**Push-button AM/FM car radio**

**Who and why**
- Owners of cars built around 1970 want a radio that suits the dash and is worked by feel.
- It is a mono set with a dial, two knobs and five station buttons.

**Market**
- 50,000 a year. Middle price: cost matters, but cheap-feeling controls would lose sales.

**What it fits**
- Car bracket up to 4 mm thick, with holes for two M10 × 0.75 control bushes at 130 mm centres. A rear strap takes an M5 stud.
- Bay behind the bracket: 180 mm wide, 50 mm high, 140 mm deep before the leads.
- The trim covers a cut-out in the curved dash, 190 mm wide, from 42 mm below the shaft line to 41 mm above.
- 12 V, negative earth, 3 A fuse; one 4 ohm speaker.

**Use**
- AM 540 to 1,600 kHz, FM 88 to 104 MHz.
- Two AM and three FM stations, stored without tools and kept when the battery is disconnected.
- A recalled AM station lands within 1 kHz.
- Recall takes 25 N at most, storing 60 N.
- Buttons at least 13 mm wide, for gloves.
- Each band takes 3 to 6 knob turns; the dial indicator moves at least 55 mm.
- The dial is seen from 25° above.
- At least 5 W at 14.4 V.

**Abuse and environment**
- 100 N push or 60 N pull on a button; 100 N down on a knob.
- Holds its station through 3 g road shocks.
- Cabin and dash up to 70 °C.
- Mass up to 1.4 kg.

**Maker**
- A radio works with its own press, moulding and board shops.
- Trim moulds must open without side slides.
- Labour allows one hand alignment per set.

# The design

**What the stations ask for**

The hard part is the memory. Five stations must outlast a disconnected battery, be set without tools and come back within 1 kHz. Voltage tuning with five small potentiometers would remember, but storing would mean tuning again on each potentiometer, not keeping what the main knob has found. I let each button carry a mechanical angle instead, and have it push the tuner there.

The tuned circuits follow from that. A ganged capacitor turns 180°, while a button can rock a lever through about 45°, so I would need a 4:1 gear with its backlash in the recall path. Sliding cores take the lever's motion directly. Five coils stand side by side at 14 mm pitch, three AM and two FM. A rocking treadle with a 22 mm arm moves the cores' carriage 2 × 22 × sin 22.5° = 16.8 mm.

**From button to treadle**

Each button drives a flat slide with a pivoted cam. The cam's straight edge lands on two 4 mm treadle rods, 8 mm either side of the axis, and tilts the treadle until both touch. That position is the station.

The cam must lock at any angle. Teeth of 0.5 mm on its 9.5 mm radius would step by 3°; at 1,060 kHz over 45° that is 71 kHz. So friction holds it: a 0.8 mm spring-steel leaf squeezes the cam against the slide, with an estimated 71 N. A lock bar beside the slide works the leaf. Pulling the button draws the bar 6.5 mm and frees the cam; pushing home sets it on the rods and then locks it.

The slide is 11 mm high along the clamp, because the clamp bends it sideways and the button has only about 0.3 mm each side in the faceplate. Slides and lock bars are 1.2 mm C45, blanked soft and then hardened, since their edges ride on ramps and springs. Cams are zinc-plated DC01.

**Hand tuning that lets go**

A plain pinion would let road shocks turn the knob. A single-start worm of 4 mm pitch radius has a lead angle of 3.6° and holds. With 34 teeth on its wheel, 45° takes 4.25 turns.

A worm cannot be driven backwards, so a button must first disconnect it. The PA6 wheel runs loose on the treadle's shaft and is gripped through a rubber disc. The clutch spring gives 1.34 N/mm × 5.5 mm = 7.4 N; at a friction of 0.6 and 8 mm mean radius the clutch carries 36 N mm. Carriage, cores and the treadle's top rod weigh about 39 g; at 22 mm, each g of shock asks for about 8.4 N mm.

A lug on each lock bar slides a plate sideways up a 20° ramp, and the plate's fork lifts the clutch. The ramp starts after 0.3 mm and must move the plate about 0.5 mm, so the clutch starts to open at about 1.7 mm of stroke. A cam that must cross the whole dial touches at 9 − 8 sin 45°/cos 22.5° = 2.9 mm. That order settles the 9 mm stroke. The slide's tail also pushes a second plate, which throws the band switch.

The worm floats: its shaft bears in the nose of the brass bush and in an upright slot at its tail, and a leaf spring presses it down. Tolerances between shaft and wheel then cost no backlash.

**Dial and trim**

A cord would need pulleys and tensioning. I use an aluminium bell crank: a carriage rivet moves its short fork, and its 70.5 mm arm swings 52°, which carries the red tip 62 mm.

The knob rings leave 102 mm between them. Five 15.8 mm buttons at 17.2 mm pitch take 84.6 mm. The bezel's hood rises at 31.5°, above the driver's 25° line of sight. Its rim is 200 × 91 mm and laps the cut-out all round.

Each bush has four nuts. One holds it in the front wall, the next clamps the car's bracket against the first, metal on metal, and the outer two hold only the plastic trim.

**Making it at 50,000 a year**

The case is galvanised sheet from progressive dies: sides and rear in one strip and a front wall, both of 1 mm, and two covers of 0.5 mm, as the bay has no room for thicker ones. A drawn box would hide the solder side, which I need open. The tuner frame is 1.2 mm sheet; its treadle bearings are reamed in line after folding. These dies ask for one thickness, bend reliefs and holes clear of the folds.

Trim is moulded ABS with walls mostly of 1.3 to 2 mm, draft and open backs; the window is acrylic. The pressure plate and clutch flange are sintered. Rivets, rods and the clutch shaft are cold-headed in soft steel, so that they can be staked. The tuning shaft and bush are turned.

I buy the volume and tone control, trimmer, band switch, lamp, amplifier chip, cores, ferrite sleeves, terminals and fasteners. The amplifier is screwed through the rear wall to a finned aluminium heat sink outside.

**Order of assembly**

The tuner is built alone: carriage and treadle, clutch, band plate, coils and cores, then the keys, tuning shaft and front wall. Key springs, dial parts and buttons follow. The finished tuner drops into the chassis, where board and heat sink already sit, and its coil pins are soldered from below. One alignment sets cores and trimmer. Then come covers, bezel, faceplate, rings and knobs.

**Check against the brief**

- Bracket and strap: met; 130 mm centres, M10 × 0.75 bushes, M5 stud, 4 mm of bracket.
- Bay width and depth: met; 164 of 180 mm over the screw heads, 126.5 of 140 mm behind the bracket.
- Bay height: met in size. With 1 mm covers the set would stand 50.2 mm over its label, and the key springs leave only 0.3 mm inside; with 0.5 mm covers it stands 49.2 mm. It reaches 24.7 mm above the shafts and 24.5 mm below, so the shafts' height in the bay must be confirmed before release.
- Dash cut-out: met, with at least 3 mm of lap.
- Supply, bands and 5 W: to be tested. The amplifier is rated at 6 W at 14.4 V; coil range and quality are only calculated.
- Five stations, stored without tools or power: met; two AM and three FM cams, set by their buttons and held by friction.
- AM recall within 1 kHz: missed. A slide has 0.1 mm of upright play over 69 mm, which is 0.08° either way, or about 2 kHz. On FM that is about 30 kHz, which automatic frequency control would have to take up. The treadle's bearings have 0.07 mm of play, which at 1,060 / 16.8 kHz per mm can add 4 kHz. Before release the slides' upright play and the bearings' must be taken up, with drag well below the estimated 4 N left for recall, and AM recall and its force measured. How to do it is still to be worked out, as a light spring may yield when the finger also pushes the button up or down; the model still has this play.
- Recall and storing forces: to be tested; I estimate 21 N and 47 N.
- Button width: met, 15.2 mm at the front against 13 mm.
- Knob turns and indicator travel: met, 4.25 turns within 3 to 6, and 62 mm against 55 mm.
- View from 25°: met, but for the dial's top 0.5 mm; the scale, not in the model yet, must be printed below that strip.
- Button push: to be tested. The middle key puts 50 N on each rod over 79 mm, or 157 MPa.
- Button pull: to be tested; the cement sees 0.9 MPa.
- Knob load: to be tested. The shaft's 5.2 mm waist sees about 98 MPa. Leaning this hard on the tuning knob lifts the worm until at most about 0.2 mm of tooth depth engages, so the station may shift; a stop above the shaft's tail, still to be designed, must limit this lift.
- 3 g shocks: to be tested; 36 / 8.4 gives 4.3 g.
- 70 °C: to be tested, above all the heat sink.
- Mass: met, 0.98 of 1.4 kg before the board's small parts.
- Trim moulds without side slides, one alignment by hand: met; all trim openings lie along the draw, and cores and trimmer are set together.
- Middle price: not costed; parts, tools and labour must be priced.

Some weak spots stay open. A locked button may brush the faceplate in some sets, so the buttons must become narrower, and in a few the clutch may not be fully open when a key jumps the whole dial, which calls for a steeper ramp. Two keys forced in together can turn a cam, as there is no interlock; one has to be designed. The dial's printed scale and the board's small parts are not drawn; no surge suppressor is chosen, so an unsuppressed load dump could destroy the set until one is fitted. One lamp lights the dial unevenly and, being soldered in, is changed with both covers off. At the dial's ends the pointer stands 8 mm behind the window, which gives some parallax. The buyer has yet to be asked about the lighting and this. The right-hand ring is only there to match the left.

design.py (build123d, millimetres) builds the pieces and their assembly, and ends with product, the parts list, where each made piece names the folder of its shop programs. Its other words: bodies: what moves as one, the first standing still; joins: how the copies of a body hold; joints: a tree, each at 0 in the pose drawn; after: joints that move first; holds_by: the pair that keeps a setting, or hand, or load; stops: copies that meet at the end of a range; loops: pins that close a linkage; couples: gears, screws, belts and cables; followers: pushed along until they touch; springs: their two ends; cables: drawn only; order: each copy with the way it comes from, and how far; show: about six seconds of the product at work; stands: false if it is held, hung or bolted down; mounted: what a wall, door or bench holds; along: threaded on before the wire is fixed; pushed: stays until it is moved on; bends: pressed aside as the other moves; yearly: how many are made in a year; spec: the ratings, loads, sizes and flows of such a product. Part 1 of 2:

FILE: design.py
"""Push-button AM/FM car radio with a five-key permeability tuner."""
from math import acos, atan2, cos, degrees, pi, radians, sin, tan

from build123d import *


# Datum: the case's front wall (y), midway between the shafts (x, z)
AXIS_Z = 46.5  # the shafts above the bezel's lower edge
SHAFT_X = 65
FACE_Y = -18

# Trim
WALL = 2
BEZEL_W, BEZEL_R, BEZEL_RIM = 200, 8, 4.5
BEZEL_ARC = [(-AXIS_Z, -14), (0, 10.5), (44.5, 20.5)]  # height and stand-off of the face that follows the dash
HOOD_TOP, HOOD_DEPTH = 41, 22
FACE_W, FACE_LOW, FACE_TOP = 177, -20, 27
DIAL_W, DIAL_LOW, DIAL_TOP, DIAL_DEPTH = 86.6, -3, 19.7, 4
KNOB_D, KNOB_H, KNOB_LIP, KNOB_NECK_D, KNOB_NECK_H, KNOB_GROOVES, KNOB_Y = 25, 13, 1.3, 22, 5, 12, FACE_Y - 7.2
HUB_SEAT = 8.6, 3  # for the spring ring on a knob's split hub
RING_D, RING_H, RING_HUB_H, RING_Y = 28, 6.2, 7.5, FACE_Y - 0.5
LEVER_R, LEVER_W, LEVER_H, LEVER_ANGLE = 16.5, 4.5, 8.5, 138
BUTTON_W, BUTTON_L, BUTTON_Y, BUTTON_WALL = 15.8, 22, FACE_Y + 8, 1.3
BUTTON_LOW, BUTTON_TOP = (-5.9, -5.3), (5.6, 5.2, 3.8)  # from the rear to the front
NOSE_W, NOSE_LOW, NOSE_DEPTH, NOSE_WALL, WINDOW_T = 93, -5.5, 12.3, 1.5, 1.5
TRIMMER_AT, TRIMMER_D, TRIMMER_HOLE = (38.2, 14.4), 3.4, 4
LAMP_AT, GROMMET_HOLE = (-39, 20.3), 4
GROMMET_Y, GROMMET_Z = 22, 9  # where the trimmer's cable leaves the tuner's right side

# Case
CASE_W, CASE_H, CASE_D, CASE_T, COVER_T, COVER_LIP = 159, 49, 112, 1, 0.5, 14.5  # width and height over the covers
FLOOR_Z, ROOF_Z, SIDE_X = COVER_T - CASE_H / 2, CASE_H / 2 - COVER_T, CASE_W / 2 - COVER_T
LABEL_W, LABEL_L, LABEL_T, LABEL_Y = 56, 36, 0.2, 71
PILOT, CLEAR = 2.3, 3.2  # for ST2.9 tapping screws
WALL_SCREW_Y, CASE_SCREW_Z = 8, 14.5
TOP_SCREW_Y, BOTTOM_SCREW_Y = (WALL_SCREW_Y, 90), (20, 90)
REAR_LIP, REAR_SCREW_X = (-8, 24), 12  # both covers brace the rear wall at its stud
FRONT_SCREW_X, FRONT_SCREW_Z = 50.5, (-16, 8)
SINK_X, SINK_W, SINK_H, SINK_D, SINK_BASE, SINK_FINS = 52, 42, 45, 12, 4.5, 6
SPRING_WASHER = 7, 3.2, 0.5  # DIN 137, M3
SINK_SCREWS = [(SINK_X, 1), (SINK_X, 16)]  # the first holds the amplifier
LEADS_AT, AERIAL_AT, STUD_AT = (-58, 10), (-16, 14), (7, -3)  # on the rear wall

# Keys, measured from the cam's pivot: u rearward, v downward
KEY_PITCH, KEY_Z, KEY_Y, STROKE, PULL = 17.2, -12.5, 38, 9, 6.5
KEY_X = [KEY_PITCH * i for i in range(-2, 3)]
BANDS, STATIONS = ["AM", "AM", "FM", "FM", "FM"], [-13, 8, -12, 2, 16]  # stored cam angles
T, PLAY = 1.2, 0.3  # sheet of the tuner, and its room in a slot
KEY_PLAY = 0.2, 0.1  # across and upright, in shaved slots
SLIDE_H, STEM_H, TAIL_H, TONGUE_H, TONGUE_L = 8, 7, 4, 4.5, 8
NOSE_U, KNEE_U, FULCRUM_U, HEEL_U = -49, -33, -19.5, -8.5
LUG_U, LUG_V, HOOK_U, HOOK_V, HOOK_D = -27, -9, -12.5, 8.7, 1.5  # where the lock bar drives the declutch plate and takes its spring
CAM_R, CAM_T, PEG_U, PEG_D, PEG_H = 9.5, 1.5, -5.5, 2, 0.6
LEAF_T, LEAF_W, TOE_W, HEEL_W, HEEL_H, LEAF_DRAW = 0.8, 11, 3.7, 9, 1.5, 0.45
LEAF_ANGLES, FLARE_L, WEB, DETENT = (57, 38, 25), 4.75, 1.5, 20  # flanks of knee and heel; the knee sits so many degrees past the web's edge
PIN_D, PIVOT_D, SHANK_D, HEAD_D, HEAD_H, STAKE_H = 3, 3.1, 2, 5, T, 0.5
LONG_PIN, CAM_PIN, SHORT_PIN = CAM_T + HEEL_H + LEAF_T - LEAF_DRAW, CAM_T + 0.2, T + 0.1

# Treadle, carriage, coils and pointer
TREADLE_Y, SWING, BAR_R, ARM_R, ARM_X, ROD_D = KEY_Y + STROKE, 22.5, 8, 22, 39.5, 4
ROD_END, ROD_HEAD, REAMED_PLAY = 2.3, 3.3, 0.03
THROW = ARM_R * sin(radians(SWING))
CARRIAGE_Y, DRIVE_Z = TREADLE_Y - THROW, KEY_Z + ARM_R * cos(radians(SWING))
FRAME_X, DECK_Z, DECK_Y, PANEL_Y = 43.5, 17.5, 12, 69
CARRIAGE_Z, CARRIAGE_FRONT, FORK_X = DECK_Z - SHORT_PIN, -8, 36
GUIDES = [(-11.5, 4.5), (-29, -2.8), (29, -2.8)]  # the first rivet also drives the pointer
STRIP_T, BOW_W, BOW_Z, BOW_RIVET_X = 0.3, 6, DRIVE_Z + 0.8, (-4, 4)
COIL_X, COIL_Z = [14 * i for i in range(-2, 3)], 2.5  # AM aerial, amplifier, oscillator; FM amplifier, oscillator
FORMER_D, FORMER_BORE, CHEEK_D, COIL_L, BLOCK_T, BLOCK_H = 6, (4.1, 3.7), 7.7, 17, 3, 8
CORE_D, CORE_L, STEM_D, STEM_L, STEM_THREAD, STEM_WIRE = 3.5, 24, 2, 20, 9, 0.6
COIL_PIN, COIL_PIN_X, COIL_PIN_Y = (1, 20), (-2, 2), 1 + COIL_L + BLOCK_T / 2
SLEEVE, SLEEVE_PLAY = (12, 8, COIL_L), 0.3  # ferrite round the AM coils, which then tune 3.3 : 1
CORE_Y = PANEL_Y + 2.5 - CORE_L - STEM_L
AM_CORE_Y = CORE_Y - 1  # as aligned
POINTER_AT, POINTER_L, POINTER_DROP, POINTER_ANGLE = (2.5, 59), 70.5, 17, 26
POST_GROOVE, POST_L = (2.3, 0.65), 3  # for a DIN 6799 clip

# Declutch and band plates
RAMP, DECLUTCH, BAND_SHIFT, SWITCH_THROW, FORK_GAP = 20, 1.5, 2.4, 2, 0.45  # the gap leaves room for the bow of a clamped key
LUG_LEAD, TAIL_LEAD = 1.2, 0.6  # lead-ins of the notches; with all keys pulled, the fork rests on the worm wheel, and a lug still finds its notch
DECLUTCH_Y, DECLUTCH_W, DECLUTCH_Z = KEY_Y + LUG_U - 1, 15.5, KEY_Z + 7
COMB_Y, COMB_W, TAIL_Y = PANEL_Y + 2, 17, PANEL_Y + 3
TONGUE_Y, TONGUE_X = 29.5, 52.5

# Worm drive and clutch
MODULE, TEETH, BACKLASH, WORM_L, WORM_NECK = 0.5, 34, 0.06, 9, (6.5, 4)
LEAD, WORM_R = pi * MODULE, -KEY_Z - MODULE * TEETH / 2
WHEEL_X, WHEEL_HUB, WHEEL_BOSS, WHEEL_W, WHEEL_L = 57.5, (7.4, 2), (15, 4.5), 8, 14
DISC_D, DISC_BORE, DISC_T, SQUARE = 19, 13, 1, 4.6
PLATE, FLANGE = (13.5, 2, 10, 5), (DISC_D, 1.5, 8, 3.5)  # diameter and thickness, then the hub's diameter and length
COLLAR_X, SQUARE_END, FLANGE_X = FRAME_X + 1.5, WHEEL_X - PLAY, WHEEL_X + WHEEL_L + DISC_T
JOURNAL_BORE, JOURNAL_PLAY = 5, 0.07  # a headed and plated journal in a reamed hole
JOURNAL_D, JOURNAL_END, COLLAR_D, AXLE_D, KNURL_D, SPIGOT = JOURNAL_BORE - JOURNAL_PLAY, FRAME_X + 0.1, 9, 4, 3.4, 3.6
PIVOT = FRAME_X + 0.2 - ARM_X - T, PIN_D + REAMED_PLAY - JOURNAL_PLAY  # length and diameter of the treadle's left journal
WORM_SPRING_AT, WORM_SPRING_W, WORM_END = (62, -8), 9, PANEL_Y + 1.5
TAIL_SLOT, TAIL_DROP = 10, 1.1  # the open slot in which the worm's tail floats, and how far it goes on below the axis

# Coil springs: outside, wire, active coils, free and fitted length
KEY_SPRING = 5, 0.6, 19, 17.5, KEY_Y + HOOK_U - CASE_T  # pulls
CLUTCH_SPRING = 8.4, 0.7, 4, 13, WHEEL_X - PLATE[3] - COLLAR_X
DECLUTCH_SPRING = 4.6, 0.4, 8, 11.5, TONGUE_X - FRAME_X

# Control shafts and bushes, measured forward from the front wall
SHAFT_D, SHAFT_FLAT, SHAFT_END, FLAT_L, GRIP = 5.96, 4.5, 34.5, 7, 0.06
WAIST_D, LAND_L = 5.2, 3  # the tuning shaft bears only in the bush's nose, so that the worm can follow its wheel 0.8 up or down
HUB_Y = FLAT_L - SHAFT_END - 0.5
BUSH_D, BUSH_PITCH, BUSH_FLAT, BUSH_END, BUSH_TAIL, BUSH_BODY = 10, 0.75, 9.3, RING_H - WALL - RING_Y, 9, 13
SLEEVE_D, SLEEVE_SLOT, SLEEVE_END, NUT_T, WASHER_T = 8, 2.5, 26.2, 2, 0.5
SNAP_WIRE, SNAP_GROOVE, SNAP_Z = 0.8, (5.2, 0.5), SLEEVE_END + 0.2  # for a DIN 7993 A6 ring
# Four nuts a bush: one holds it in the wall, one backs off 4 for the car's bracket and draws that against the first, and two clamp the trim
LOCK_WASHER_Y = 0, -WASHER_T - NUT_T
TRIM_WASHER_Y = FACE_Y + 2 * WALL + WASHER_T, FACE_Y
NUT_Y = -WASHER_T, LOCK_WASHER_Y[1] - WASHER_T, TRIM_WASHER_Y[0] + NUT_T, FACE_Y - WASHER_T
POT_D, POT_L = 20, 28
TRIMMER_LUGS = 1.5, -1.5
POT_LUGS = [(x, z) for z in (6, 2, -2, -6) for x in (-4, 4)]

# Circuit board, screwed from below to three tabs of the chassis and two of the tuner
BOARD_W, BOARD_Y, BOARD_T, BOARD_Z, TAB_W = 152, (72, 110.5), 1.6, FLOOR_Z + 4, 8
BOARD_TOP = BOARD_Z + BOARD_T
SIDE_TAB, REAR_TAB, FRAME_TAB = (72, 102.5), (-1, 105.5), (48.5, 92.5)
BOARD_SCREWS = [REAR_TAB, *[(s * x, y) for x, y in (SIDE_TAB, FRAME_TAB) for s in (-1, 1)]]
SWITCH_AT = (-54, COMB_Y + COMB_W / 2)
SWITCH_PINS = [(x, y) for y in (-1.65, 1.65) for x in (-2.5, 0, 2.5)]
AMP_PINS = [(1.7 * i, -4.5 if i % 2 else -8.2) for i in range(-2, 3)]  # from the back of the TO-220 tab
WIRE_HOLE, PIN_HOLE = 1.1, 1.3
COIL_PADS = [(x + side, PANEL_Y + T + COIL_PIN_Y) for x in COIL_X for side in COIL_PIN_X]
POT_PADS = [(-69.5 + x / 2, 81 + z) for x, z in POT_LUGS]  # the switch, then volume (left) and tone (right)
LAMP_PADS = [(-71.5, 91.5), (-67.5, 91.5)]
TRIMMER_PADS = [(-28, 97), (-24, 97)]  # core, screen
LEAD_PADS = [(x, 103) for x in (-65.5, -61.5, -57.5, -53.5)]  # supply, earth, speaker return, speaker
AERIAL_PADS = [(-35, 97), (-39, 97)]  # core, screen

# Ends of the loose leads
PLUG_D, PLUG_X, EARTH_Y, SPEAKER_Y, PLUG_AT = 5, -220, 100, (110, 118), (-236, 182)
FUSE_D, FUSE_L, FUSE_AT = 11, 42, (-226, 130)
SOCKET_D, SOCKET_AT = 11, (85, 142)

ON = (Align.CENTER, Align.CENTER, Align.MIN)
UNDER = (Align.CENTER, Align.CENTER, Align.MAX)


def span(x0, x1, y0, y1, radius=0, mode=Mode.ADD):
    """A rectangle between its edges, in the open sketch."""
    with Locations(((x0 + x1) / 2, (y0 + y1) / 2)):
        size = abs(x1 - x0), abs(y1 - y0)
        return RectangleRounded(*size, radius, mode=mode) if radius else Rectangle(*size, mode=mode)


def holes(d, *places):
    """Round holes in the open sketch."""
    with Locations(*places):
        Circle(d / 2, mode=Mode.SUBTRACT)


def folded(plane, line, t, width, radius=None):
    """Sheet of thickness t bent along its middle line; the inside radius is t unless given."""
    with BuildPart() as sheet:
        with BuildSketch(plane):
            with BuildLine():
                FilletPolyline(*line, radius=(radius or t) + t / 2)
            trace(line_width=t)
        extrude(amount=width)
    return sheet.part


def turned(*profile):
    """A body of revolution about z from its (radius, height) corners."""
    with BuildPart() as body:
        with BuildSketch(Plane.XZ):
            Polygon(*profile, align=None)
        revolve(axis=Axis.Z)
    return body.part


def stepped(start, *steps):
    """A solid shaft along z from its start and (diameter, end) steps."""
    profile = [(0, start)]
    for d, end in steps:
        profile += [(d / 2, profile[-1][1]), (d / 2, end)]
    return turned(*profile, (0, steps[-1][1]))


def flatted(d, across):
    """The section of a shaft with one flat, on top."""
    with BuildSketch() as section:
        Circle(d / 2)
        span(-d, d, across - d / 2, d, mode=Mode.SUBTRACT)
    return section.sketch


def make_tube(outer, inner, length):
    with BuildPart() as tube:
        Cylinder(outer / 2, length, align=ON)
        Hole(inner / 2)
    return tube.part



def behind_bezel_face(depth):
    """All that lies more than depth behind the bezel's curved face, and 20 beyond its edges."""
    with BuildPart() as room:
        with BuildSketch(Plane.YZ):
            with BuildLine():
                arc = ThreePointArc(*[(v, z - depth) for v, z in BEZEL_ARC])
                low, top = arc @ 0 - (arc % 0) * 20, arc @ 1 + (arc % 1) * 20
                Polyline(arc @ 1, top, (top.X, -50), (low.X, -50), low, arc @ 0)
            make_face()
        extrude(amount=BEZEL_W / 2 + 20, both=True)
    return room.part


def bezel_body(inset):
    with BuildPart() as body:
        with BuildSketch(Plane.XY.offset(-20)):
            span(inset - BEZEL_W / 2, BEZEL_W / 2 - inset, BEZEL_ARC[0][0] + inset, BEZEL_ARC[2][0] + 0.6 - inset, BEZEL_R - inset)
        extrude(amount=45, taper=1)
        add(behind_bezel_face(inset), mode=Mode.INTERSECT)
    return body.part


def bezel_pocket(grow):
    """The well for the faceplate; its roof rises, so that the dial is seen from above."""
    half, low = FACE_W / 2 + grow, FACE_LOW - grow
    with BuildPart() as pocket:
        for z, gap, top in ((-WALL - grow, 0.3, FACE_TOP + 0.3), (-grow / 4, 0.5, FACE_TOP + 0.5), (HOOD_DEPTH - grow / 4, 1.5, HOOD_TOP)):
            with BuildSketch(Plane.XY.offset(z)):
                span(-half - gap, half + gap, low - gap, top + grow, 2 + gap + grow)
        loft(ruled=True)
    return pocket.part


def make_bezel():
    with BuildPart() as bezel:
        add(bezel_body(0))
        add(bezel_pocket(0), mode=Mode.SUBTRACT)
        face = bezel.faces().filter_by(GeomType.CYLINDER).sort_by(SortBy.AREA)[-1]
        fillet(face.edges(), 1.6)
        add((bezel_body(WALL) + behind_bezel_face(BEZEL_RIM)) - bezel_pocket(WALL), mode=Mode.SUBTRACT)
        with BuildSketch(Plane.XY.offset(-WALL)):
            span(-NOSE_W / 2 - 1, NOSE_W / 2 + 1, FACE_LOW + 1, FACE_TOP - 0.2, 1)
            with GridLocations(2 * SHAFT_X, 0, 2, 1):
                Circle(BUSH_D / 2 + 0.2)
        extrude(amount=-2 * WALL, taper=-0.6, mode=Mode.SUBTRACT)
    return bezel.part


def make_faceplate():
    half = DIAL_W / 2
    with BuildPart() as plate:
        with BuildSketch():
            span(-FACE_W / 2, FACE_W / 2, FACE_LOW, FACE_TOP, 2)
            holes(BUSH_D + 0.4, (-SHAFT_X, 0), (SHAFT_X, 0))
            for x in KEY_X:
                span(x - BUTTON_W / 2 - 0.2, x + BUTTON_W / 2 + 0.2, KEY_Z + BUTTON_LOW[0] - 0.3, KEY_Z + BUTTON_TOP[0] + 0.3, 0.6, Mode.SUBTRACT)
        extrude(amount=-WALL)
        for z, side, top in ((-WALL, 2.4, FACE_TOP - 0.6), (-DIAL_DEPTH, 2, DIAL_TOP + 2)):  # back of the dial's recess
            with BuildSketch(Plane.XY.offset(z)):
                span(-half - side, half + side, DIAL_LOW - side, top, 2)
        loft()
        for z, side, top in ((0, 1, FACE_TOP - 1), (1 - DIAL_DEPTH, 0.05, DIAL_TOP + 0.05), (-DIAL_DEPTH, 0, DIAL_TOP)):
            with BuildSketch(Plane.XY.offset(z)):
                span(-half - side, half + side, DIAL_LOW - side / 3, top, 1.2)
        loft(ruled=True, mode=Mode.SUBTRACT)
    return plate.part


def make_knob():
    r, neck, lip = KNOB_D / 2, KNOB_NECK_D / 2, KNOB_H - KNOB_LIP
    socket = KNOB_Y - HUB_Y
    with BuildPart() as knob:
        add(turned((neck - 1.8, 0), (neck - 0.2, 0), (neck, KNOB_NECK_H), (r - 0.15, KNOB_NECK_H), (r, lip), (r - 0.03, KNOB_H),
                   (0, KNOB_H), (0, KNOB_H - WALL), (neck - WALL, KNOB_H - WALL)))
        fillet(knob.edges().sort_by(Axis.Z)[-1], 0.6)
        with BuildSketch(Plane.XY.offset(lip)):
            with PolarLocations(r, KNOB_GROOVES, 180 / KNOB_GROOVES):
                Rectangle(2, 1.2)
        extrude(amount=KNOB_NECK_H - lip, taper=-1, mode=Mode.SUBTRACT)
        with BuildSketch(Plane.XY.offset(KNOB_H - WALL)):
            Circle(4.6)
        extrude(amount=socket + WALL - KNOB_H, taper=1)
        with BuildSketch(Plane.XY.offset(socket)):  # for a 6 mm shaft with a flat
            add(flatted(SHAFT_D - GRIP, SHAFT_FLAT - GRIP))
        extrude(amount=FLAT_L - 0.5, mode=Mode.SUBTRACT)
        with Locations((0, 0, socket)):  # the hub is split, so that its ring draws it onto the shaft
            add(make_tube(10, *HUB_SEAT), mode=Mode.SUBTRACT)
        with BuildSketch(Plane.XY.offset(socket)):
            Rectangle(10, 1)
        extrude(amount=FLAT_L - 1, taper=1, mode=Mode.SUBTRACT)
    return knob.part


def make_ring(lever):
    """Slips on, and the knob keeps it there."""
    r, neck = RING_D / 2, KNOB_NECK_D / 2
    with BuildPart() as ring:
        with BuildSketch(Plane.XZ):
            with BuildLine():
                RadiusArc((neck, RING_H), (r - 0.04, 1.8), 9)
                Polyline((r - 0.04, 1.8), (r, 0), (r - 1.8, 0), (neck - 1.2, RING_H - WALL), (0, RING_H - WALL), (0, RING_HUB_H),
                         (6, RING_HUB_H), (6.1, RING_H), (neck, RING_H))
            make_face()
        revolve(axis=Axis.Z)
        if lever:
            with BuildSketch():
                span(r - 1.7, LEVER_R, -LEVER_W / 2, LEVER_W / 2)
            extrude(amount=LEVER_H, taper=2)
            fillet(ring.faces().sort_by(Axis.Z)[-1].edges(), 0.4)
        with BuildSketch():
            Circle(SLEEVE_D / 2 + 0.1)
            if lever:  # two keys stay, for the slots of the hollow shaft
                with PolarLocations(SLEEVE_D / 2, 2, 90):
                    Rectangle(SLEEVE_D - SHAFT_D - 0.4, SLEEVE_SLOT - 0.1, mode=Mode.SUBTRACT)
        extrude(amount=RING_HUB_H, mode=Mode.SUBTRACT)
    return ring.part


def button_body(inset):
    front = BUTTON_L - inset
    with BuildPart() as body:
        with BuildSketch(Plane.YZ):
            with BuildLine():
                top = ThreePointArc(*[(v - inset, front * i / 2) for i, v in enumerate(BUTTON_TOP)])
                Polyline(top @ 1, (BUTTON_LOW[1] + inset, front), (BUTTON_LOW[0] + inset, 0), top @ 0)
            make_face()
        extrude(amount=BUTTON_W, both=True)
        with BuildSketch():
            Rectangle(BUTTON_W - 2 * inset, 20)
        extrude(amount=front, taper=0.8, mode=Mode.INTERSECT)
    return body.part


def make_button():
    floor = BUTTON_L - BUTTON_WALL
    with BuildPart() as button:
        add(button_body(0))
        fillet(button.edges() - button.faces().sort_by(Axis.Z)[0].edges(), 0.6)
        with BuildPart(mode=Mode.SUBTRACT):
            add(button_body(BUTTON_WALL))
            with BuildSketch(Plane.XY.offset(floor)):  # a rib stays, with the socket in which the lock bar is cemented
                Rectangle(3.6, 20)
            extrude(amount=-TONGUE_L, taper=1, mode=Mode.SUBTRACT)
        with Locations((0, 0, floor)):
            Box(T + 0.1, TONGUE_H + 0.1, TONGUE_L, align=UNDER, mode=Mode.SUBTRACT)
    return button.part


def make_nosepiece():
    """A tray behind the dial; its back is the dark ground for the pointer."""
    half = NOSE_W / 2
    with BuildPart() as nose:
        with BuildSketch():
            span(-half, half, NOSE_LOW, ROOF_Z - 0.3)
        extrude(amount=NOSE_DEPTH, taper=0.6)
        with BuildSketch(Plane.XY.offset(NOSE_WALL)):
            span(NOSE_WALL - half + 0.2, half - NOSE_WALL - 0.2, NOSE_LOW + NOSE_WALL + 0.2, ROOF_Z + 1)
        extrude(amount=NOSE_DEPTH, taper=-0.6, mode=Mode.SUBTRACT)
        with BuildSketch():
            with Locations((0, FRONT_SCREW_Z[1])):
                RectangleRounded(2 * FRONT_SCREW_X + 9, 10, 3)
        extrude(amount=NOSE_WALL)
        with BuildSketch():
            span(2 - half, TRIMMER_AT[0] - 4, DECK_Z - 0.7, ROOF_Z + 1)
            with Locations((-FRONT_SCREW_X, FRONT_SCREW_Z[1]), (FRONT_SCREW_X, FRONT_SCREW_Z[1])):
                Circle(CLEAR / 2)
        extrude(amount=NOSE_WALL, mode=Mode.SUBTRACT)
        with Locations(TRIMMER_AT):  # guides the trimmer's spindle
            Cone(3.1, 2.9, NOSE_DEPTH, align=ON)
            Cone(TRIMMER_HOLE / 2 + 0.15, TRIMMER_HOLE / 2, NOSE_DEPTH, align=ON, mode=Mode.SUBTRACT)
    return nose.part

def make_window():
    with BuildPart() as window:
        with BuildSketch():
            span(0.1 - NOSE_W / 2, NOSE_W / 2 - 0.1, NOSE_LOW + 0.1, ROOF_Z - 0.4, 0.5)
            holes(TRIMMER_HOLE, TRIMMER_AT)
        extrude(amount=WINDOW_T)
        with BuildSketch():  # ribs that locate it in the nosepiece
            for side in (-1, 1):
                span(side * (NOSE_W / 2 - 2.8), side * (NOSE_W / 2 - 1.7), NOSE_LOW + 1.7, DIAL_TOP)
        extrude(amount=-1.2)
    return window.part

# ---- Case

def make_chassis():
    """Both sides and the rear wall in one strip, open above and below."""
    x, rear, tab = SIDE_X - CASE_T / 2, CASE_D - CASE_T / 2, BOARD_TOP + CASE_T / 2
    with BuildPart() as chassis:
        add(folded(Plane.XY.offset(FLOOR_Z + 1), [(-x, 0), (-x, rear), (x, rear), (x, 0)], CASE_T, ROOF_Z - FLOOR_Z - 2))
        with BuildSketch(Plane.XZ.offset(-CASE_D)):
            span(4 - SIDE_X, REAR_LIP[0] - 1, FLOOR_Z, ROOF_Z)
            span(REAR_LIP[1] + 1, SIDE_X - 4, FLOOR_Z, ROOF_Z)
        extrude(amount=CASE_T)
        with BuildSketch(Plane.XZ.offset(-CASE_D)):
            for d, places in ((3.4, SINK_SCREWS), (5, [STUD_AT]), (PILOT, [(REAR_SCREW_X, s * CASE_SCREW_Z) for s in (-1, 1)])):
                with Locations(*places):
                    Circle(d / 2)
            with Locations(*[(c, COIL_Z) for c in COIL_X]):  # let a trimming tool reach the cores
                Circle(2)
            with Locations(LEADS_AT, AERIAL_AT):
                add(flatted(10, 9.5) & flatted(10, 9.5).rotate(Axis.Z, 180))
        extrude(amount=CASE_T, mode=Mode.SUBTRACT)
        with BuildSketch(Plane.YZ):
            with Locations(*[(WALL_SCREW_Y, s * CASE_SCREW_Z) for s in (-1, 1)]):
                Circle(CLEAR / 2)
            with Locations((TOP_SCREW_Y[1], CASE_SCREW_Z), *[(y, -CASE_SCREW_Z) for y in BOTTOM_SCREW_Y]):
                Circle(PILOT / 2)
        extrude(amount=SIDE_X, both=True, mode=Mode.SUBTRACT)
        for place, turn, reach in zip(BOARD_SCREWS, (90, 180, 0), (rear - REAR_TAB[1], x - SIDE_TAB[0], x - SIDE_TAB[0])):  # tabs for the board
            with Locations(Pos(*place) * Rot(0, 0, turn)):
                with Locations((reach, 0, tab + 2.1)):
                    Box(2 * CASE_T, TAB_W + 2.4, 10, align=UNDER, mode=Mode.SUBTRACT)
                add(folded(Plane.XZ.offset(-TAB_W / 2), [(reach, tab + 3), (reach, tab), (-TAB_W / 2, tab)], CASE_T, TAB_W))
                with Locations((0, 0, tab)):
                    Hole(PILOT / 2, CASE_T)
    return chassis.part


def make_front_wall():
    x, y = SIDE_X - 1.5 * CASE_T, CASE_T / 2
    with BuildPart() as wall:
        add(folded(Plane.XY.offset(FLOOR_Z + 1), [(-x, 13), (-x, y), (x, y), (x, 13)], CASE_T, ROOF_Z - FLOOR_Z - 2))
        with BuildSketch(Plane.XZ):
            span(3 - x, x - 3, FLOOR_Z, ROOF_Z)
        extrude(amount=-CASE_T)
        with BuildSketch(Plane.XZ):
            span(-32, TRIMMER_AT[0] - 4, DECK_Z - 0.7, ROOF_Z + 1, 0.6)
            with Locations(*[(k + T / 2, KEY_Z) for k in KEY_X]):
                Rectangle(2 * T + KEY_PLAY[0], STEM_H + KEY_PLAY[1])
            with Locations(*[(k + s * 1.75, KEY_Z - HOOK_V) for k in KEY_X for s in (-1, 1)]):  # a key spring hooks through each pair
                Circle(HOOK_D / 2)
            with Locations((-SHAFT_X, 0)):
                Circle(BUSH_D / 2 + 0.1)
            with Locations((SHAFT_X, 0)):
                add(flatted(BUSH_D + 0.2, BUSH_FLAT + 0.2))
            with Locations(*[(s * FRONT_SCREW_X, z) for s in (-1, 1) for z in FRONT_SCREW_Z]):
                Circle(CLEAR / 2)
            for place, d in ((LAMP_AT, GROMMET_HOLE), (TRIMMER_AT, TRIMMER_HOLE)):
                with Locations(place):
                    Circle(d / 2)
            with Locations((-SHAFT_X, -9)):  # takes the control's locating tab
                Circle(1.1)
        extrude(amount=-CASE_T, mode=Mode.SUBTRACT)
        with BuildSketch(Plane.YZ):
            with Locations(*[(WALL_SCREW_Y, s * CASE_SCREW_Z) for s in (-1, 1)]):
                Circle(PILOT / 2)
        extrude(amount=SIDE_X, both=True, mode=Mode.SUBTRACT)
    return wall.part


def make_cover(side):
    """The top cover (1), or the bottom cover (-1), which bares the board's solder side."""
    x, z, low, rear = SIDE_X + COVER_T / 2, side * (ROOF_Z + COVER_T / 2), side * (CASE_H / 2 - COVER_LIP), CASE_D + COVER_T / 2
    front, screws = (0, TOP_SCREW_Y) if side > 0 else (WALL_SCREW_Y + 6, BOTTOM_SCREW_Y)
    with BuildPart() as cover:
        add(folded(Plane.XZ.offset(-front), [(-x, low), (-x, z), (x, z), (x, low)], COVER_T, front - CASE_D))
        with BuildSketch(Plane.XY.offset(z)):
            if side > 0:
                span(-NOSE_W / 2, NOSE_W / 2, -NOSE_DEPTH - 1, 5, 1)  # roofs the nosepiece
            else:
                span(1.6 - SIDE_X, SIDE_X - 1.6, 0, front + 5, 1)
        extrude(amount=COVER_T / 2, both=True)
        with BuildSketch(Plane.XY.offset(z)):
            span(REAR_LIP[0] - 1.2, REAR_LIP[1] + 1.2, CASE_D - 1.6, rear)
        extrude(amount=COVER_T, both=True, mode=Mode.SUBTRACT)
        add(folded(Plane.YZ.offset(REAR_LIP[0]), [(CASE_D - 3, z), (rear, z), (rear, low)], COVER_T, REAR_LIP[1] - REAR_LIP[0]))
        with Locations(*[Pos(0, y, side * CASE_SCREW_Z) * Plane.YZ.location for y in screws], Pos(REAR_SCREW_X, rear, side * CASE_SCREW_Z) * Plane.XZ.location):
            Hole(CLEAR / 2)
    return cover.part


def make_label():
    with BuildPart() as label:
        with BuildSketch():
            RectangleRounded(LABEL_W, LABEL_L, 1)
        extrude(amount=LABEL_T)
    return label.part


def make_heat_sink():
    fin = 1.6
    with BuildPart() as sink:
        with BuildSketch() as section:
            span(-SINK_W / 2, SINK_W / 2, 0, SINK_BASE)
            with GridLocations((SINK_W - fin) / (SINK_FINS - 1), 0, SINK_FINS, 1):
                Rectangle(fin, SINK_D, align=(Align.CENTER, Align.MIN))
            fillet(section.vertices(), 0.5)
        extrude(amount=-SINK_H)
        with Locations(*[Plane.XZ.location * Pos(0, z - ROOF_Z) for x, z in SINK_SCREWS]):
            Hole(1.5, SINK_D)  # M3
    return sink.part


# ---- Tuner

def make_tuner_frame():
    x, z, y, ear, tab = FRAME_X - T / 2, DECK_Z - T / 2, PANEL_Y + T / 2, CASE_T + T / 2, BOARD_TOP + T / 2
    with BuildPart() as frame:
        add(folded(Plane.XZ.offset(-DECK_Y), [(-x, 0), (-x, z), (x, z), (x, 0)], T, DECK_Y - PANEL_Y + 2.4))
        add(folded(Plane.YZ.offset(-ARM_X), [(TREADLE_Y, z), (y, z), (y, KEY_Z - 7)], T, 2 * ARM_X))
        add(folded(Plane.XY.offset(-6), [(x, TREADLE_Y), (x, y), (SHAFT_X + 6, y)], T, 13.5))  # bears the worm's tail
        for s in (-1, 1):
            add(folded(Plane.XY.offset(FLOOR_Z + 2), [(s * x, DECK_Y), (s * x, ear), (s * (FRONT_SCREW_X + 4), ear)], T, FRONT_SCREW_Z[1] + 2 - FLOOR_Z))
            add(folded(Plane.XZ.offset(-FRAME_TAB[1] - TAB_W / 2), [(s * x, KEY_Z), (s * x, tab), (s * (FRAME_TAB[0] + TAB_W / 2), tab)], T, TAB_W))
        with BuildSketch(Plane.YZ.offset(-FRAME_X), Plane.YZ.offset(FRAME_X - T)):
            span(DECK_Y, PANEL_Y - 2.4, FLOOR_Z + 0.5, 0)
            span(TREADLE_Y, FRAME_TAB[1] + TAB_W / 2, KEY_Z - 2.8, KEY_Z + 4.5)
        extrude(amount=T)
        with BuildSketch(Plane.YZ):
            for front, width, level in ((COMB_Y, COMB_W, KEY_Z), (DECLUTCH_Y, DECLUTCH_W, DECLUTCH_Z)):
                with Locations((front + width / 2, level + T / 2)):
                    Rectangle(width + PLAY, T + PLAY)
            with Locations((TREADLE_Y, KEY_Z)):  # the treadle's two bearings are reamed in line
                Circle((PIN_D + REAMED_PLAY) / 2)
        extrude(amount=FRAME_X, both=True, mode=Mode.SUBTRACT)
        with BuildSketch(Plane.YZ):
            for place, d in (((TREADLE_Y, KEY_Z), JOURNAL_BORE), (WORM_SPRING_AT, PILOT), ((GROMMET_Y, GROMMET_Z), GROMMET_HOLE)):
                with Locations(place):
                    Circle(d / 2)
            with Locations((TONGUE_Y, DECLUTCH_Z + T / 2)):
                Rectangle(3 + 2 * PLAY, T + PLAY)
        extrude(amount=FRAME_X, mode=Mode.SUBTRACT)
        with BuildSketch(Plane.XZ.offset(-PANEL_Y)):
            with Locations(*[(k + T, KEY_Z) for k in KEY_X]):
                Rectangle(T + KEY_PLAY[0], TAIL_H + KEY_PLAY[1])
            with Locations(*[(c, COIL_Z) for c in COIL_X[:3]]):  # the AM coils sit in it by their sleeves, so that the steel is no shorted turn round their cores
                Circle((SLEEVE[0] + SLEEVE_PLAY) / 2)
            with Locations(*[(c, COIL_Z) for c in COIL_X[3:]]):
                Circle(FORMER_D / 2 + 0.05)
            with Locations((SHAFT_X, TAIL_SLOT / 2 - TAIL_DROP)):
                SlotCenterToCenter(TAIL_SLOT, SHAFT_D + 0.1, rotation=90)
        extrude(amount=-T, mode=Mode.SUBTRACT)
        with BuildSketch(Plane.XZ.offset(-CASE_T)):
            with Locations(*[(s * FRONT_SCREW_X, v) for s in (-1, 1) for v in FRONT_SCREW_Z]):
                Circle(PILOT / 2)
        extrude(amount=-T, mode=Mode.SUBTRACT)
        with Locations(*[(*place, tab) for place in BOARD_SCREWS[3:]]):
            Hole(PILOT / 2, T)
        with BuildSketch(Plane.XY.offset(DECK_Z)):  # the narrow slot guides the carriage, and its ends are the band ends
            for (u, v), width in zip(GUIDES, (PIVOT_D, PIVOT_D + PLAY, PIVOT_D + PLAY)):
                with Locations((u, TREADLE_Y + v)):
                    SlotCenterToCenter(2 * THROW, width, rotation=90)
            with Locations(POINTER_AT):
                Circle(SHANK_D / 2)
        extrude(amount=-T, mode=Mode.SUBTRACT)
    return frame.part


def make_key_slide():
    """Widest from the clamp spring's knee to its heel, where the clamp bends it."""
    stop, wide = CASE_T - KEY_Y, STEM_H + 4
    with BuildPart() as slide:
        with BuildSketch() as outline:
            for start, end, height in ((NOSE_U, stop, STEM_H), (stop, HEEL_U, wide), (stop, 5, SLIDE_H), (0, TAIL_Y - KEY_Y, TAIL_H)):
                span(start, end, -height / 2, height / 2)
            fillet(outline.vertices().filter_by(lambda v: abs(v.X - stop) > 1 or abs(v.Y) > SLIDE_H / 2), 0.6)  # the stop's corners stay sharp
            holes(SHANK_D, (0, 0), (FULCRUM_U, 0))
            with Locations((KNEE_U + 0.3, 0)):  # room for the clamp spring's knee
                RectangleRounded(5.4, TOE_W + 0.6, 0.6, mode=Mode.SUBTRACT)
        extrude(amount=T)
        for level, mode in ((T, Mode.ADD), (0, Mode.SUBTRACT)):  # half-sheared peg that limits the loose cam
            with Locations((PEG_U, 0, level)):
                Cylinder(PEG_D / 2, PEG_H, align=ON, mode=mode)
    return slide.part


def make_lock_bar():
    """It carries the key's spring and works the clutch, so a pulled key brings its slide home without loading the clamp.
    The web between its two windows then lifts the clamp spring's knee (31 N), which drops in past it (30 N to pull)."""
    tip, end = BUTTON_Y - BUTTON_L + BUTTON_WALL - KEY_Y, -CAM_R - 0.2
    web, side = KNEE_U + 5 * LEAF_T * sin(radians(DETENT)), TOE_W / 2 + 0.15
    with BuildPart() as bar:
        with BuildSketch() as outline:
            span(tip, tip + TONGUE_L + 1, -TONGUE_H / 2, TONGUE_H / 2)
            span(tip + TONGUE_L + 1, end, -STEM_H / 2, STEM_H / 2)
            span(LUG_U - 3, LUG_U, LUG_V, 0)
            span(LUG_U - 3, FULCRUM_U, -STEM_H / 2 - 1, STEM_H / 2 + 1)
            Polygon((HOOK_U - 3, STEM_H / 2), (end, STEM_H / 2), (HOOK_U + 4.5, HOOK_V - 2.3), (HOOK_U + 4.5, HOOK_V + 2.3), (HOOK_U, HOOK_V + 2.3),
                    (HOOK_U, HOOK_V - 2.7), align=None)
            fillet(outline.vertices(), 0.45)
            with Locations((FULCRUM_U + PULL / 2, 0)):
                SlotCenterToCenter(PULL, PIVOT_D, mode=Mode.SUBTRACT)
            span(web - 3.2, web, -side, side, mode=Mode.SUBTRACT)
            span(web + WEB, FULCRUM_U - 3.2, -side, side, mode=Mode.SUBTRACT)
            holes(HOOK_D, (HOOK_U + 2.25, HOOK_V), (tip + TONGUE_L / 2, 0))  # the second keys the button's cement
        extrude(amount=T)
    return bar.part


def make_cam():
    with BuildPart() as cam:
        with BuildSketch() as outline:
            Circle(CAM_R)
            span(-ROD_D / 2 - 0.06, CAM_R, -CAM_R, CAM_R, mode=Mode.SUBTRACT)  # this edge lies on both treadle rods
            Circle(4.2)
            fillet(outline.vertices().filter_by(lambda v: abs(v.Y) > 1), 0.5)
            holes(PIVOT_D, (0, 0))
            with Locations(Rot(0, 0, -45)):  # a V in the hole, into which the stroke seats the pin
                span(0, PIVOT_D / 2, 0, PIVOT_D / 2, mode=Mode.SUBTRACT)
            fillet(outline.vertices().sort_by_distance((2.2, 0, 0))[0], 0.8)
            SlotArc(Edge.make_circle(-PEG_U, start_angle=180 - SWING, end_angle=180 + SWING), PEG_D + 0.2, mode=Mode.SUBTRACT)
        extrude(amount=CAM_T)
    return cam.part


def make_clamp_spring():
    """Rests on the lock bar with its knee and on the cam with its heel, and forks the cam's rivet. It is drawn unloaded,
    LEAF_DRAW into the long rivet's head, whose rear edge holds it down: 43 N at the knee, 71 N on the cam."""
    flare, flank, heel = (radians(a) for a in LEAF_ANGLES)
    z, r, end = LEAF_T / 2, 4.5 * LEAF_T, 1.2

    def corner(u, centre, left, right):
        reach, lean = r / cos((left + right) / 2), (left - right) / 2
        return u - reach * sin(lean), centre - reach * cos(lean)

    u, v = corner(KNEE_U, T - CAM_T - HEEL_H + (r + z) * cos(radians(DETENT)), flare, flank)
    hu, hv = corner(HEEL_U, r + z - HEEL_H, heel, 0)
    line = [(u - FLARE_L * cos(flare), v + FLARE_L * sin(flare)), (u, v), (u + (z - v) / tan(flank), z), (hu - (z - hv) / tan(heel), z), (hu, hv), (end, hv)]
    plan = (KNEE_U - 5, TOE_W), (KNEE_U + 5.6, TOE_W), (FULCRUM_U - 1, LEAF_W), (FULCRUM_U + 4, LEAF_W), (HEEL_U - 5, HEEL_W), (end + 1, HEEL_W)
    with BuildPart() as leaf:
        add(folded(Plane.XZ.offset(-LEAF_W), line, LEAF_T, 2 * LEAF_W, 4 * LEAF_T))
        with BuildSketch():
            Polygon(*[(u, -w / 2) for u, w in plan], *[(u, w / 2) for u, w in plan[::-1]], align=None)
            Rectangle(HEAD_D + 1, HEAD_D + 0.1, mode=Mode.SUBTRACT)
            holes(PIVOT_D, (FULCRUM_U, 0))
        extrude(amount=5, both=True, mode=Mode.INTERSECT)
    return leaf.part


def make_rivet(shoulder, d=PIN_D):
    """A shoulder rivet as staked in the tuner's sheet."""
    with BuildPart() as rivet:
        add(stepped(-T - STAKE_H, (PIN_D, -T), (SHANK_D, 0), (d, shoulder), (HEAD_D, shoulder + HEAD_H)))
        fillet(rivet.edges().sort_by(Axis.Z)[-1], 0.2)
    return rivet.part


def make_pointer_post():
    with BuildPart() as post:
        add(stepped(-T - STAKE_H, (PIN_D, -T), (SHANK_D, 0), (PIN_D, SHORT_PIN), (POST_GROOVE[0], SHORT_PIN + POST_GROOVE[1]), (PIN_D, POST_L)))
    return post.part


def make_treadle_arm(driven):
    with BuildPart() as arm:
        with BuildSketch() as outline:
            with Locations((0, (ARM_R - BAR_R) / 2)):
                SlotCenterToCenter(ARM_R + BAR_R, 6, rotation=90)
            Circle(4.6)
            holes(ROD_END, (0, -BAR_R), (0, BAR_R), (0, ARM_R))
            if driven:
                RegularPolygon(SPIGOT / 2, 6, major_radius=False, mode=Mode.SUBTRACT)
            else:
                holes(SHANK_D, (0, 0))
        extrude(amount=T)
    return arm.part


def make_treadle_rod():
    end = ARM_X + T
    with BuildPart() as rod:
        add(stepped(-end - STAKE_H, (ROD_HEAD, -end), (ROD_END, -ARM_X), (ROD_D, ARM_X), (ROD_END, end), (ROD_HEAD, end + STAKE_H)))
    return rod.part


def make_carriage():
    z, half, drop = -T / 2, FORK_X - 3, COIL_Z - CARRIAGE_Z
    low, rear = DRIVE_Z - CARRIAGE_Z - 3, GUIDES[0][1] + 4
    with BuildPart() as carriage:
        add(folded(Plane.YZ.offset(-half), [(CARRIAGE_FRONT, drop - 3.6), (CARRIAGE_FRONT, z), (rear, z)], T, 2 * half))
        add(folded(Plane.XZ.offset(-4.5), [(-FORK_X, low), (-FORK_X, z), (FORK_X, z), (FORK_X, low)], T, 9))
        with BuildSketch(Plane.YZ):  # forks for the treadle's top rod
            with Locations((0, low)):
                SlotCenterToCenter(10, ROD_D + 0.2, rotation=90)
        extrude(amount=FORK_X + T, both=True, mode=Mode.SUBTRACT)
        with BuildSketch():
            with Locations(*GUIDES):
                Circle(SHANK_D / 2)
            with Locations((POINTER_AT[0], rear)):  # clears the pointer's post
                SlotCenterToCenter(11.5, 4.5, rotation=90)
        extrude(amount=-T, mode=Mode.SUBTRACT)
        with Locations(*[Pos(c, CARRIAGE_FRONT, drop) * Plane.XZ.location for c in COIL_X]):
            Cylinder(STEM_D / 2, T, mode=Mode.SUBTRACT)  # M2
        with Locations(*[Pos(x, CARRIAGE_FRONT, BOW_Z - CARRIAGE_Z) * Plane.XZ.location for x in BOW_RIVET_X]):
            Cylinder(SHANK_D / 2 + 0.05, T, mode=Mode.SUBTRACT)
    return carriage.part


def make_backlash_spring():
    """A bow on the carriage, whose wings keep the treadle's top rod on the rear side of the forks with 3 N."""
    z, top = STRIP_T / 2, -CARRIAGE_FRONT - (T + ROD_D + STRIP_T) / 2 + 0.04
    wing = (8, z), (26, top), (29.5, top - 0.8)
    with BuildPart() as bow:
        add(folded(Plane.XZ.offset(-BOW_W / 2), [(-x, v) for x, v in wing[::-1]] + list(wing), STRIP_T, BOW_W, 4 * STRIP_T))
        with Locations(*[(x, 0) for x in BOW_RIVET_X]):
            Hole(SHANK_D / 2 + 0.05)
    return bow.part


def make_worm_spring():
    """Bears on the worm's tail with 4 N, and so keeps the worm on both flanks of its wheel."""
    z, high = STRIP_T / 2, (SHAFT_D + STRIP_T) / 2 - WORM_SPRING_AT[1]
    with BuildPart() as leaf:
        add(folded(Plane.YZ.offset(-WORM_SPRING_W / 2), [(-4, z), (high, z), (high, SHAFT_X - FRAME_X + 3)], STRIP_T, WORM_SPRING_W, 4 * STRIP_T))
        Hole(CLEAR / 2)
    return leaf.part


def make_pointer():
    """A bell crank: the long arm lies along -y, and the fork straddles the carriage's rivet."""
    fork = degrees(atan2(CARRIAGE_Y + GUIDES[0][1] - POINTER_AT[1], GUIDES[0][0] - POINTER_AT[0])) - POINTER_ANGLE
    y = T / 2 - POINTER_L
    with BuildPart() as pointer:
        with BuildSketch() as outline:
            RectangleRounded(10, 10, 2)
            Polygon((-3, 0), (-0.9, y + 5), (0.9, y + 5), (3, 0), align=None)
            with Locations(Rot(0, 0, fork)):
                span(0, 25, -5, 5, 1)
                with Locations((23.5, 0)):
                    SlotCenterToCenter(20, HEAD_D + 0.1, mode=Mode.SUBTRACT)
            fillet(outline.vertices().sort_by_distance((-3, -7, 0))[0], 1.5)
            holes(PIVOT_D, (0, 0))
        extrude(amount=T)
        add(folded(Plane.YZ.offset(-0.9), [(y + 5, T / 2), (y, T / 2), (y, -POINTER_DROP)], T, 1.8))
    return pointer.part


def notch(left, front, shift, travel, lead):
    """Corners of the notch for a key's lug or tail, whose ramp moves the plate from any place within travel to shift."""
    (a, b), tip = sorted((0, travel)), front + 1
    knee, end = tip + PLAY + abs(travel) / tan(radians(RAMP)), tip + STROKE + 1
    lower, upper = (0.05, PLAY) if shift == a else (PLAY, 0.05)  # room on the side without a ramp
    mouth = left - b - lower, left + T - a + upper
    slot = left - shift - lower, left + T - shift + upper
    sides = [[(m + side * lead, front), (m, tip - 0.1), (m, tip + PLAY), (s, knee), (s, end)] for m, s, side in zip(mouth, slot, (-1, 1))]
    return sides[1] + sides[0][::-1]

def make_declutch_plate():
    """Its fork presses the pressure plate above and below the axis. The ramps are hardened and greased."""
    fork, z, rear, axis = WHEEL_X + FORK_GAP, T / 2, DECLUTCH_Y + DECLUTCH_W, KEY_Z - DECLUTCH_Z
    with BuildPart() as plate:
        add(folded(Plane.XZ.offset(-DECLUTCH_Y), [(fork + T / 2, axis), (fork + T / 2, z), (-FRAME_X - 4, z)], T, DECLUTCH_Y - TONGUE_Y - 3))
        with BuildSketch(Plane.YZ.offset(fork)):
            span(DECLUTCH_Y, TREADLE_Y, axis - 4.5, axis + 4.5)
            span(TREADLE_Y - 11, TREADLE_Y + 1.2, axis - 9.8, axis + 9.8, 1)
            span(TREADLE_Y - 7.2, TREADLE_Y - 1.2, axis - 7, axis + 7, 1, Mode.SUBTRACT)
            with Locations((TREADLE_Y, axis)):
                Rectangle(4, WHEEL_HUB[0] + 0.6, mode=Mode.SUBTRACT)
        extrude(amount=T)
        with BuildSketch():
            span(-FRAME_X - 5, TONGUE_X, rear, TREADLE_Y, 0.6)
            span(FRAME_X - 2, TONGUE_X + 2, TONGUE_Y - 1.5, TONGUE_Y + 1.5, 0.6, Mode.SUBTRACT)  # this tongue carries the return spring
            for x in KEY_X:
                Polygon(*notch(x - T / 2, DECLUTCH_Y, -DECLUTCH, -DECLUTCH, LUG_LEAD), align=None)
        extrude(amount=T, mode=Mode.SUBTRACT)
    return plate.part


def make_band_plate():
    with BuildPart() as plate:
        with BuildSketch():
            span(SWITCH_AT[0] - 6, FRAME_X + 3, COMB_Y, COMB_Y + COMB_W, 1)
            with Locations((SWITCH_AT[0] - BAND_SHIFT / 2, SWITCH_AT[1])):
                Rectangle(2.8, 2.5, mode=Mode.SUBTRACT)  # drives the switch's lever past its middle; the detent does the rest
            for x, band in zip(KEY_X, BANDS):
                Polygon(*notch(x + T / 2, COMB_Y, BAND_SHIFT if band == "AM" else 0, BAND_SHIFT, TAIL_LEAD), align=None, mode=Mode.SUBTRACT)
        extrude(amount=T)
    return plate.part


def make_coil_former():
    """A bobbin along y; the block at its rear is moulded over two pins, on which the winding ends."""
    cheek, end = CHEEK_D / 2, COIL_PIN_Y + BLOCK_T / 2
    with BuildPart() as former:
        add(stepped(-T, (FORMER_D - 0.04, 0), (CHEEK_D, 1), (FORMER_D, COIL_PIN_Y)), rotation=(-90, 0, 0))
        for height in (cheek, -BLOCK_H):
            with BuildSketch():
                span(-cheek, cheek, end - BLOCK_T, end)
            extrude(amount=height, taper=1)
        add(former_bore(-T, end), mode=Mode.SUBTRACT)
        with Locations(*[(x, COIL_PIN_Y, -BLOCK_H) for x in COIL_PIN_X]):
            Cylinder(COIL_PIN[0] / 2, BLOCK_H / 2, align=ON, mode=Mode.SUBTRACT)
    return former.part


def former_bore(start, end):
    return Rot(-90, 0, 0) * turned((0, start), (FORMER_BORE[0] / 2, start), (FORMER_BORE[1] / 2, end), (0, end))


def make_core():
    """Its stem is a thin spring wire behind the thread, so that the core centres itself in its former."""
    with BuildPart() as core:
        add(stepped(0, (STEM_D, STEM_THREAD), (STEM_WIRE, STEM_L), (CORE_D, STEM_L + CORE_L)))
        with Locations((0, 0, STEM_L + CORE_L)):
            Box(2.2, 0.7, 1.5, align=UNDER, mode=Mode.SUBTRACT)
    return core.part


def make_tuning_bush():
    with BuildPart() as bush:
        add(stepped(-BUSH_TAIL, (BUSH_BODY, -CASE_T), (BUSH_D, BUSH_END), (SLEEVE_D, SLEEVE_END)))
        with Locations((0, 0, SLEEVE_END)):  # the chamfer hoops the shaft's snap ring
            CounterSinkHole(3, 3 + SNAP_WIRE / 2, counter_sink_angle=90)
        with BuildSketch(Plane.XY.offset(-CASE_T)):  # keys it in the front wall
            span(-5, 5, BUSH_FLAT - BUSH_D / 2, 6)
        extrude(amount=BUSH_END + CASE_T, mode=Mode.SUBTRACT)
    return bush.part


def make_tuning_shaft():
    root, tip, collar, land = WORM_R - 1.25 * MODULE, WORM_R + MODULE, -BUSH_TAIL - WASHER_T, SLEEVE_END - LAND_L
    front, rear = WORM_L / 2 - TREADLE_Y, -WORM_L / 2 - TREADLE_Y
    start = LEAD / 4 - 4 * LEAD - TREADLE_Y  # a gap faces the wheel
    with BuildPart() as turn:
        with BuildLine() as path:
            Helix(LEAD, LEAD, WORM_R, center=(0, 0, start))
        with BuildSketch(Plane.XZ):
            flank = [(r, LEAD / 4 + (r - WORM_R) * tan(radians(20))) for r in (root, tip + 0.1)]
            Polygon(*[(r, start - w) for r, w in flank], *[(r, start + w) for r, w in flank[::-1]], align=None)
        sweep(path=path.line, is_frenet=True)
    with BuildPart() as shaft:
        add(stepped(-WORM_END, (SHAFT_D, rear), (2 * tip, front), (WORM_NECK[0], front + WORM_NECK[1]), (2 * tip, collar)))
        add(turned((0, collar), (WAIST_D / 2, collar), (WAIST_D / 2, land - 1), (SHAFT_D / 2, land), (SHAFT_D / 2, SHAFT_END), (0, SHAFT_END)))
        with Locations((0, 0, SNAP_Z)):
            Torus(SNAP_GROOVE[0] / 2 + SNAP_GROOVE[1], SNAP_GROOVE[1], mode=Mode.SUBTRACT)
        for i in range(8):
            add(Pos(0, 0, i * LEAD) * turn.part, mode=Mode.SUBTRACT)
        with BuildSketch(Plane.XY.offset(SHAFT_END)):
            span(-3, 3, SHAFT_FLAT - SHAFT_D / 2, 4)
        extrude(amount=-FLAT_L, mode=Mode.SUBTRACT)
    return shaft.part


def make_worm_wheel():
    pitch = MODULE * TEETH / 2
    base, root = pitch * cos(radians(20)), pitch - 1.25 * MODULE

    def flank(r, side):
        angle = acos(min(1, base / r))
        half = (LEAD / 2 - BACKLASH) / (2 * pitch) + tan(radians(20)) - radians(20) - tan(angle) + angle
        return r * cos(half), side * r * sin(half)

    with BuildSketch() as tooth:
        with BuildLine():
            arcs = [ThreePointArc(*[flank(r, side) for r in (base, pitch, pitch + MODULE)]) for side in (-1, 1)]
            Line(arcs[0] @ 1, arcs[1] @ 1)
            Polyline(arcs[0] @ 0, flank(root - 0.2, -1), flank(root - 0.2, 1), arcs[1] @ 0)
        make_face()
    with BuildPart() as wheel:
        add(stepped(0, WHEEL_HUB, (WHEEL_BOSS[0] - 0.2, WHEEL_BOSS[1]), (2 * root, WHEEL_BOSS[1] + WHEEL_W), (DISC_D, WHEEL_L)))
        with Locations((0, 0, WHEEL_HUB[1])):
            Cone(WHEEL_BOSS[0] / 2 - 0.1, WHEEL_BOSS[0] / 2, WHEEL_BOSS[1] - WHEEL_HUB[1], align=ON)
        with BuildSketch(Plane.XY.offset(WHEEL_BOSS[1])):
            with PolarLocations(0, TEETH, start_angle=90):
                add(tooth.sketch)
        extrude(amount=WHEEL_W)
        floor = WHEEL_HUB[1] + WALL
        add(turned((3.7, floor), (5.9, floor), (6.1, WHEEL_L), (3.5, WHEEL_L)), mode=Mode.SUBTRACT)
        Hole(AXLE_D / 2 + 0.05)
    return wheel.part


def make_friction_disc():
    return make_tube(DISC_D, DISC_BORE, DISC_T)


def make_spring(outer, wire, coils, free, fitted):
    return make_tube(outer, outer - 2 * wire, fitted)


def make_pressure_plate():
    """Pushes the worm wheel against the clutch flange."""
    with BuildPart() as plate:
        add(stepped(0, PLATE[:2], PLATE[2:]))
        with BuildSketch():
            Rectangle(SQUARE + 0.1, SQUARE + 0.1)
        extrude(amount=PLATE[3], mode=Mode.SUBTRACT)
    return plate.part


def make_clutch_flange():
    """Pressed on the clutch shaft's knurl, it takes the tuning torque (36 N mm) without play."""
    with BuildPart() as flange:
        add(stepped(0, FLANGE[:2], FLANGE[2:]))
        Hole((KNURL_D - GRIP) / 2)
    return flange.part


def make_clutch_shaft():
    """Along z from the inner face of the treadle's arm, in which its hexagon spigot is staked."""
    with BuildPart() as shaft:
        add(stepped(T, (JOURNAL_D, JOURNAL_END - ARM_X), (COLLAR_D, COLLAR_X - ARM_X), (AXLE_D, FLANGE_X - ARM_X), (KNURL_D, FLANGE_X + FLANGE[3] - ARM_X)))
        with BuildSketch(Plane.XY.offset(COLLAR_X - ARM_X)):
            Rectangle(SQUARE, SQUARE)
        extrude(amount=SQUARE_END - COLLAR_X)
        with BuildSketch():
            RegularPolygon(SPIGOT / 2, 6, major_radius=False)
        extrude(amount=T)
        Cylinder(JOURNAL_D / 2, STAKE_H, align=UNDER)
    return shaft.part


def make_board():
    with BuildPart() as board:
        with BuildSketch():
            span(-BOARD_W / 2, BOARD_W / 2, *BOARD_Y)
            holes(CLEAR, *BOARD_SCREWS)
            holes(0.9, *[(SWITCH_AT[0] + x, SWITCH_AT[1] + y) for x, y in SWITCH_PINS])
            holes(WIRE_HOLE, *[(SINK_X + x, CASE_D - CASE_T + y) for x, y in AMP_PINS])
            holes(PIN_HOLE, *COIL_PADS)
            holes(WIRE_HOLE, *POT_PADS, *LAMP_PADS, *TRIMMER_PADS, *LEAD_PADS, *AERIAL_PADS)
        extrude(amount=BOARD_T)
    return board.part


# ---- Bought parts

def make_control_body():
    with BuildPart() as body:
        add(stepped(-CASE_T - POT_L, (POT_D, -CASE_T), (BUSH_D, BUSH_END - 0.2)))
        with Locations((0, 0, BUSH_END)):
            Hole(SLEEVE_D / 2 + 0.03, BUSH_END + 8)
        with Locations((0, -9, -CASE_T)):
            Cylinder(1, CASE_T, align=ON)
        with Locations(*[(x, z, -CASE_T - POT_L) for x, z in POT_LUGS]):
            Box(2, 0.5, 4, align=UNDER)
    return body.part


def make_volume_shaft():
    with BuildPart() as shaft:
        add(stepped(-8, (SHAFT_D, SHAFT_END)))
        with BuildSketch(Plane.XY.offset(SHAFT_END)):
            span(-3, 3, SHAFT_FLAT - SHAFT_D / 2, 4)
        extrude(amount=-FLAT_L, mode=Mode.SUBTRACT)
    return shaft.part
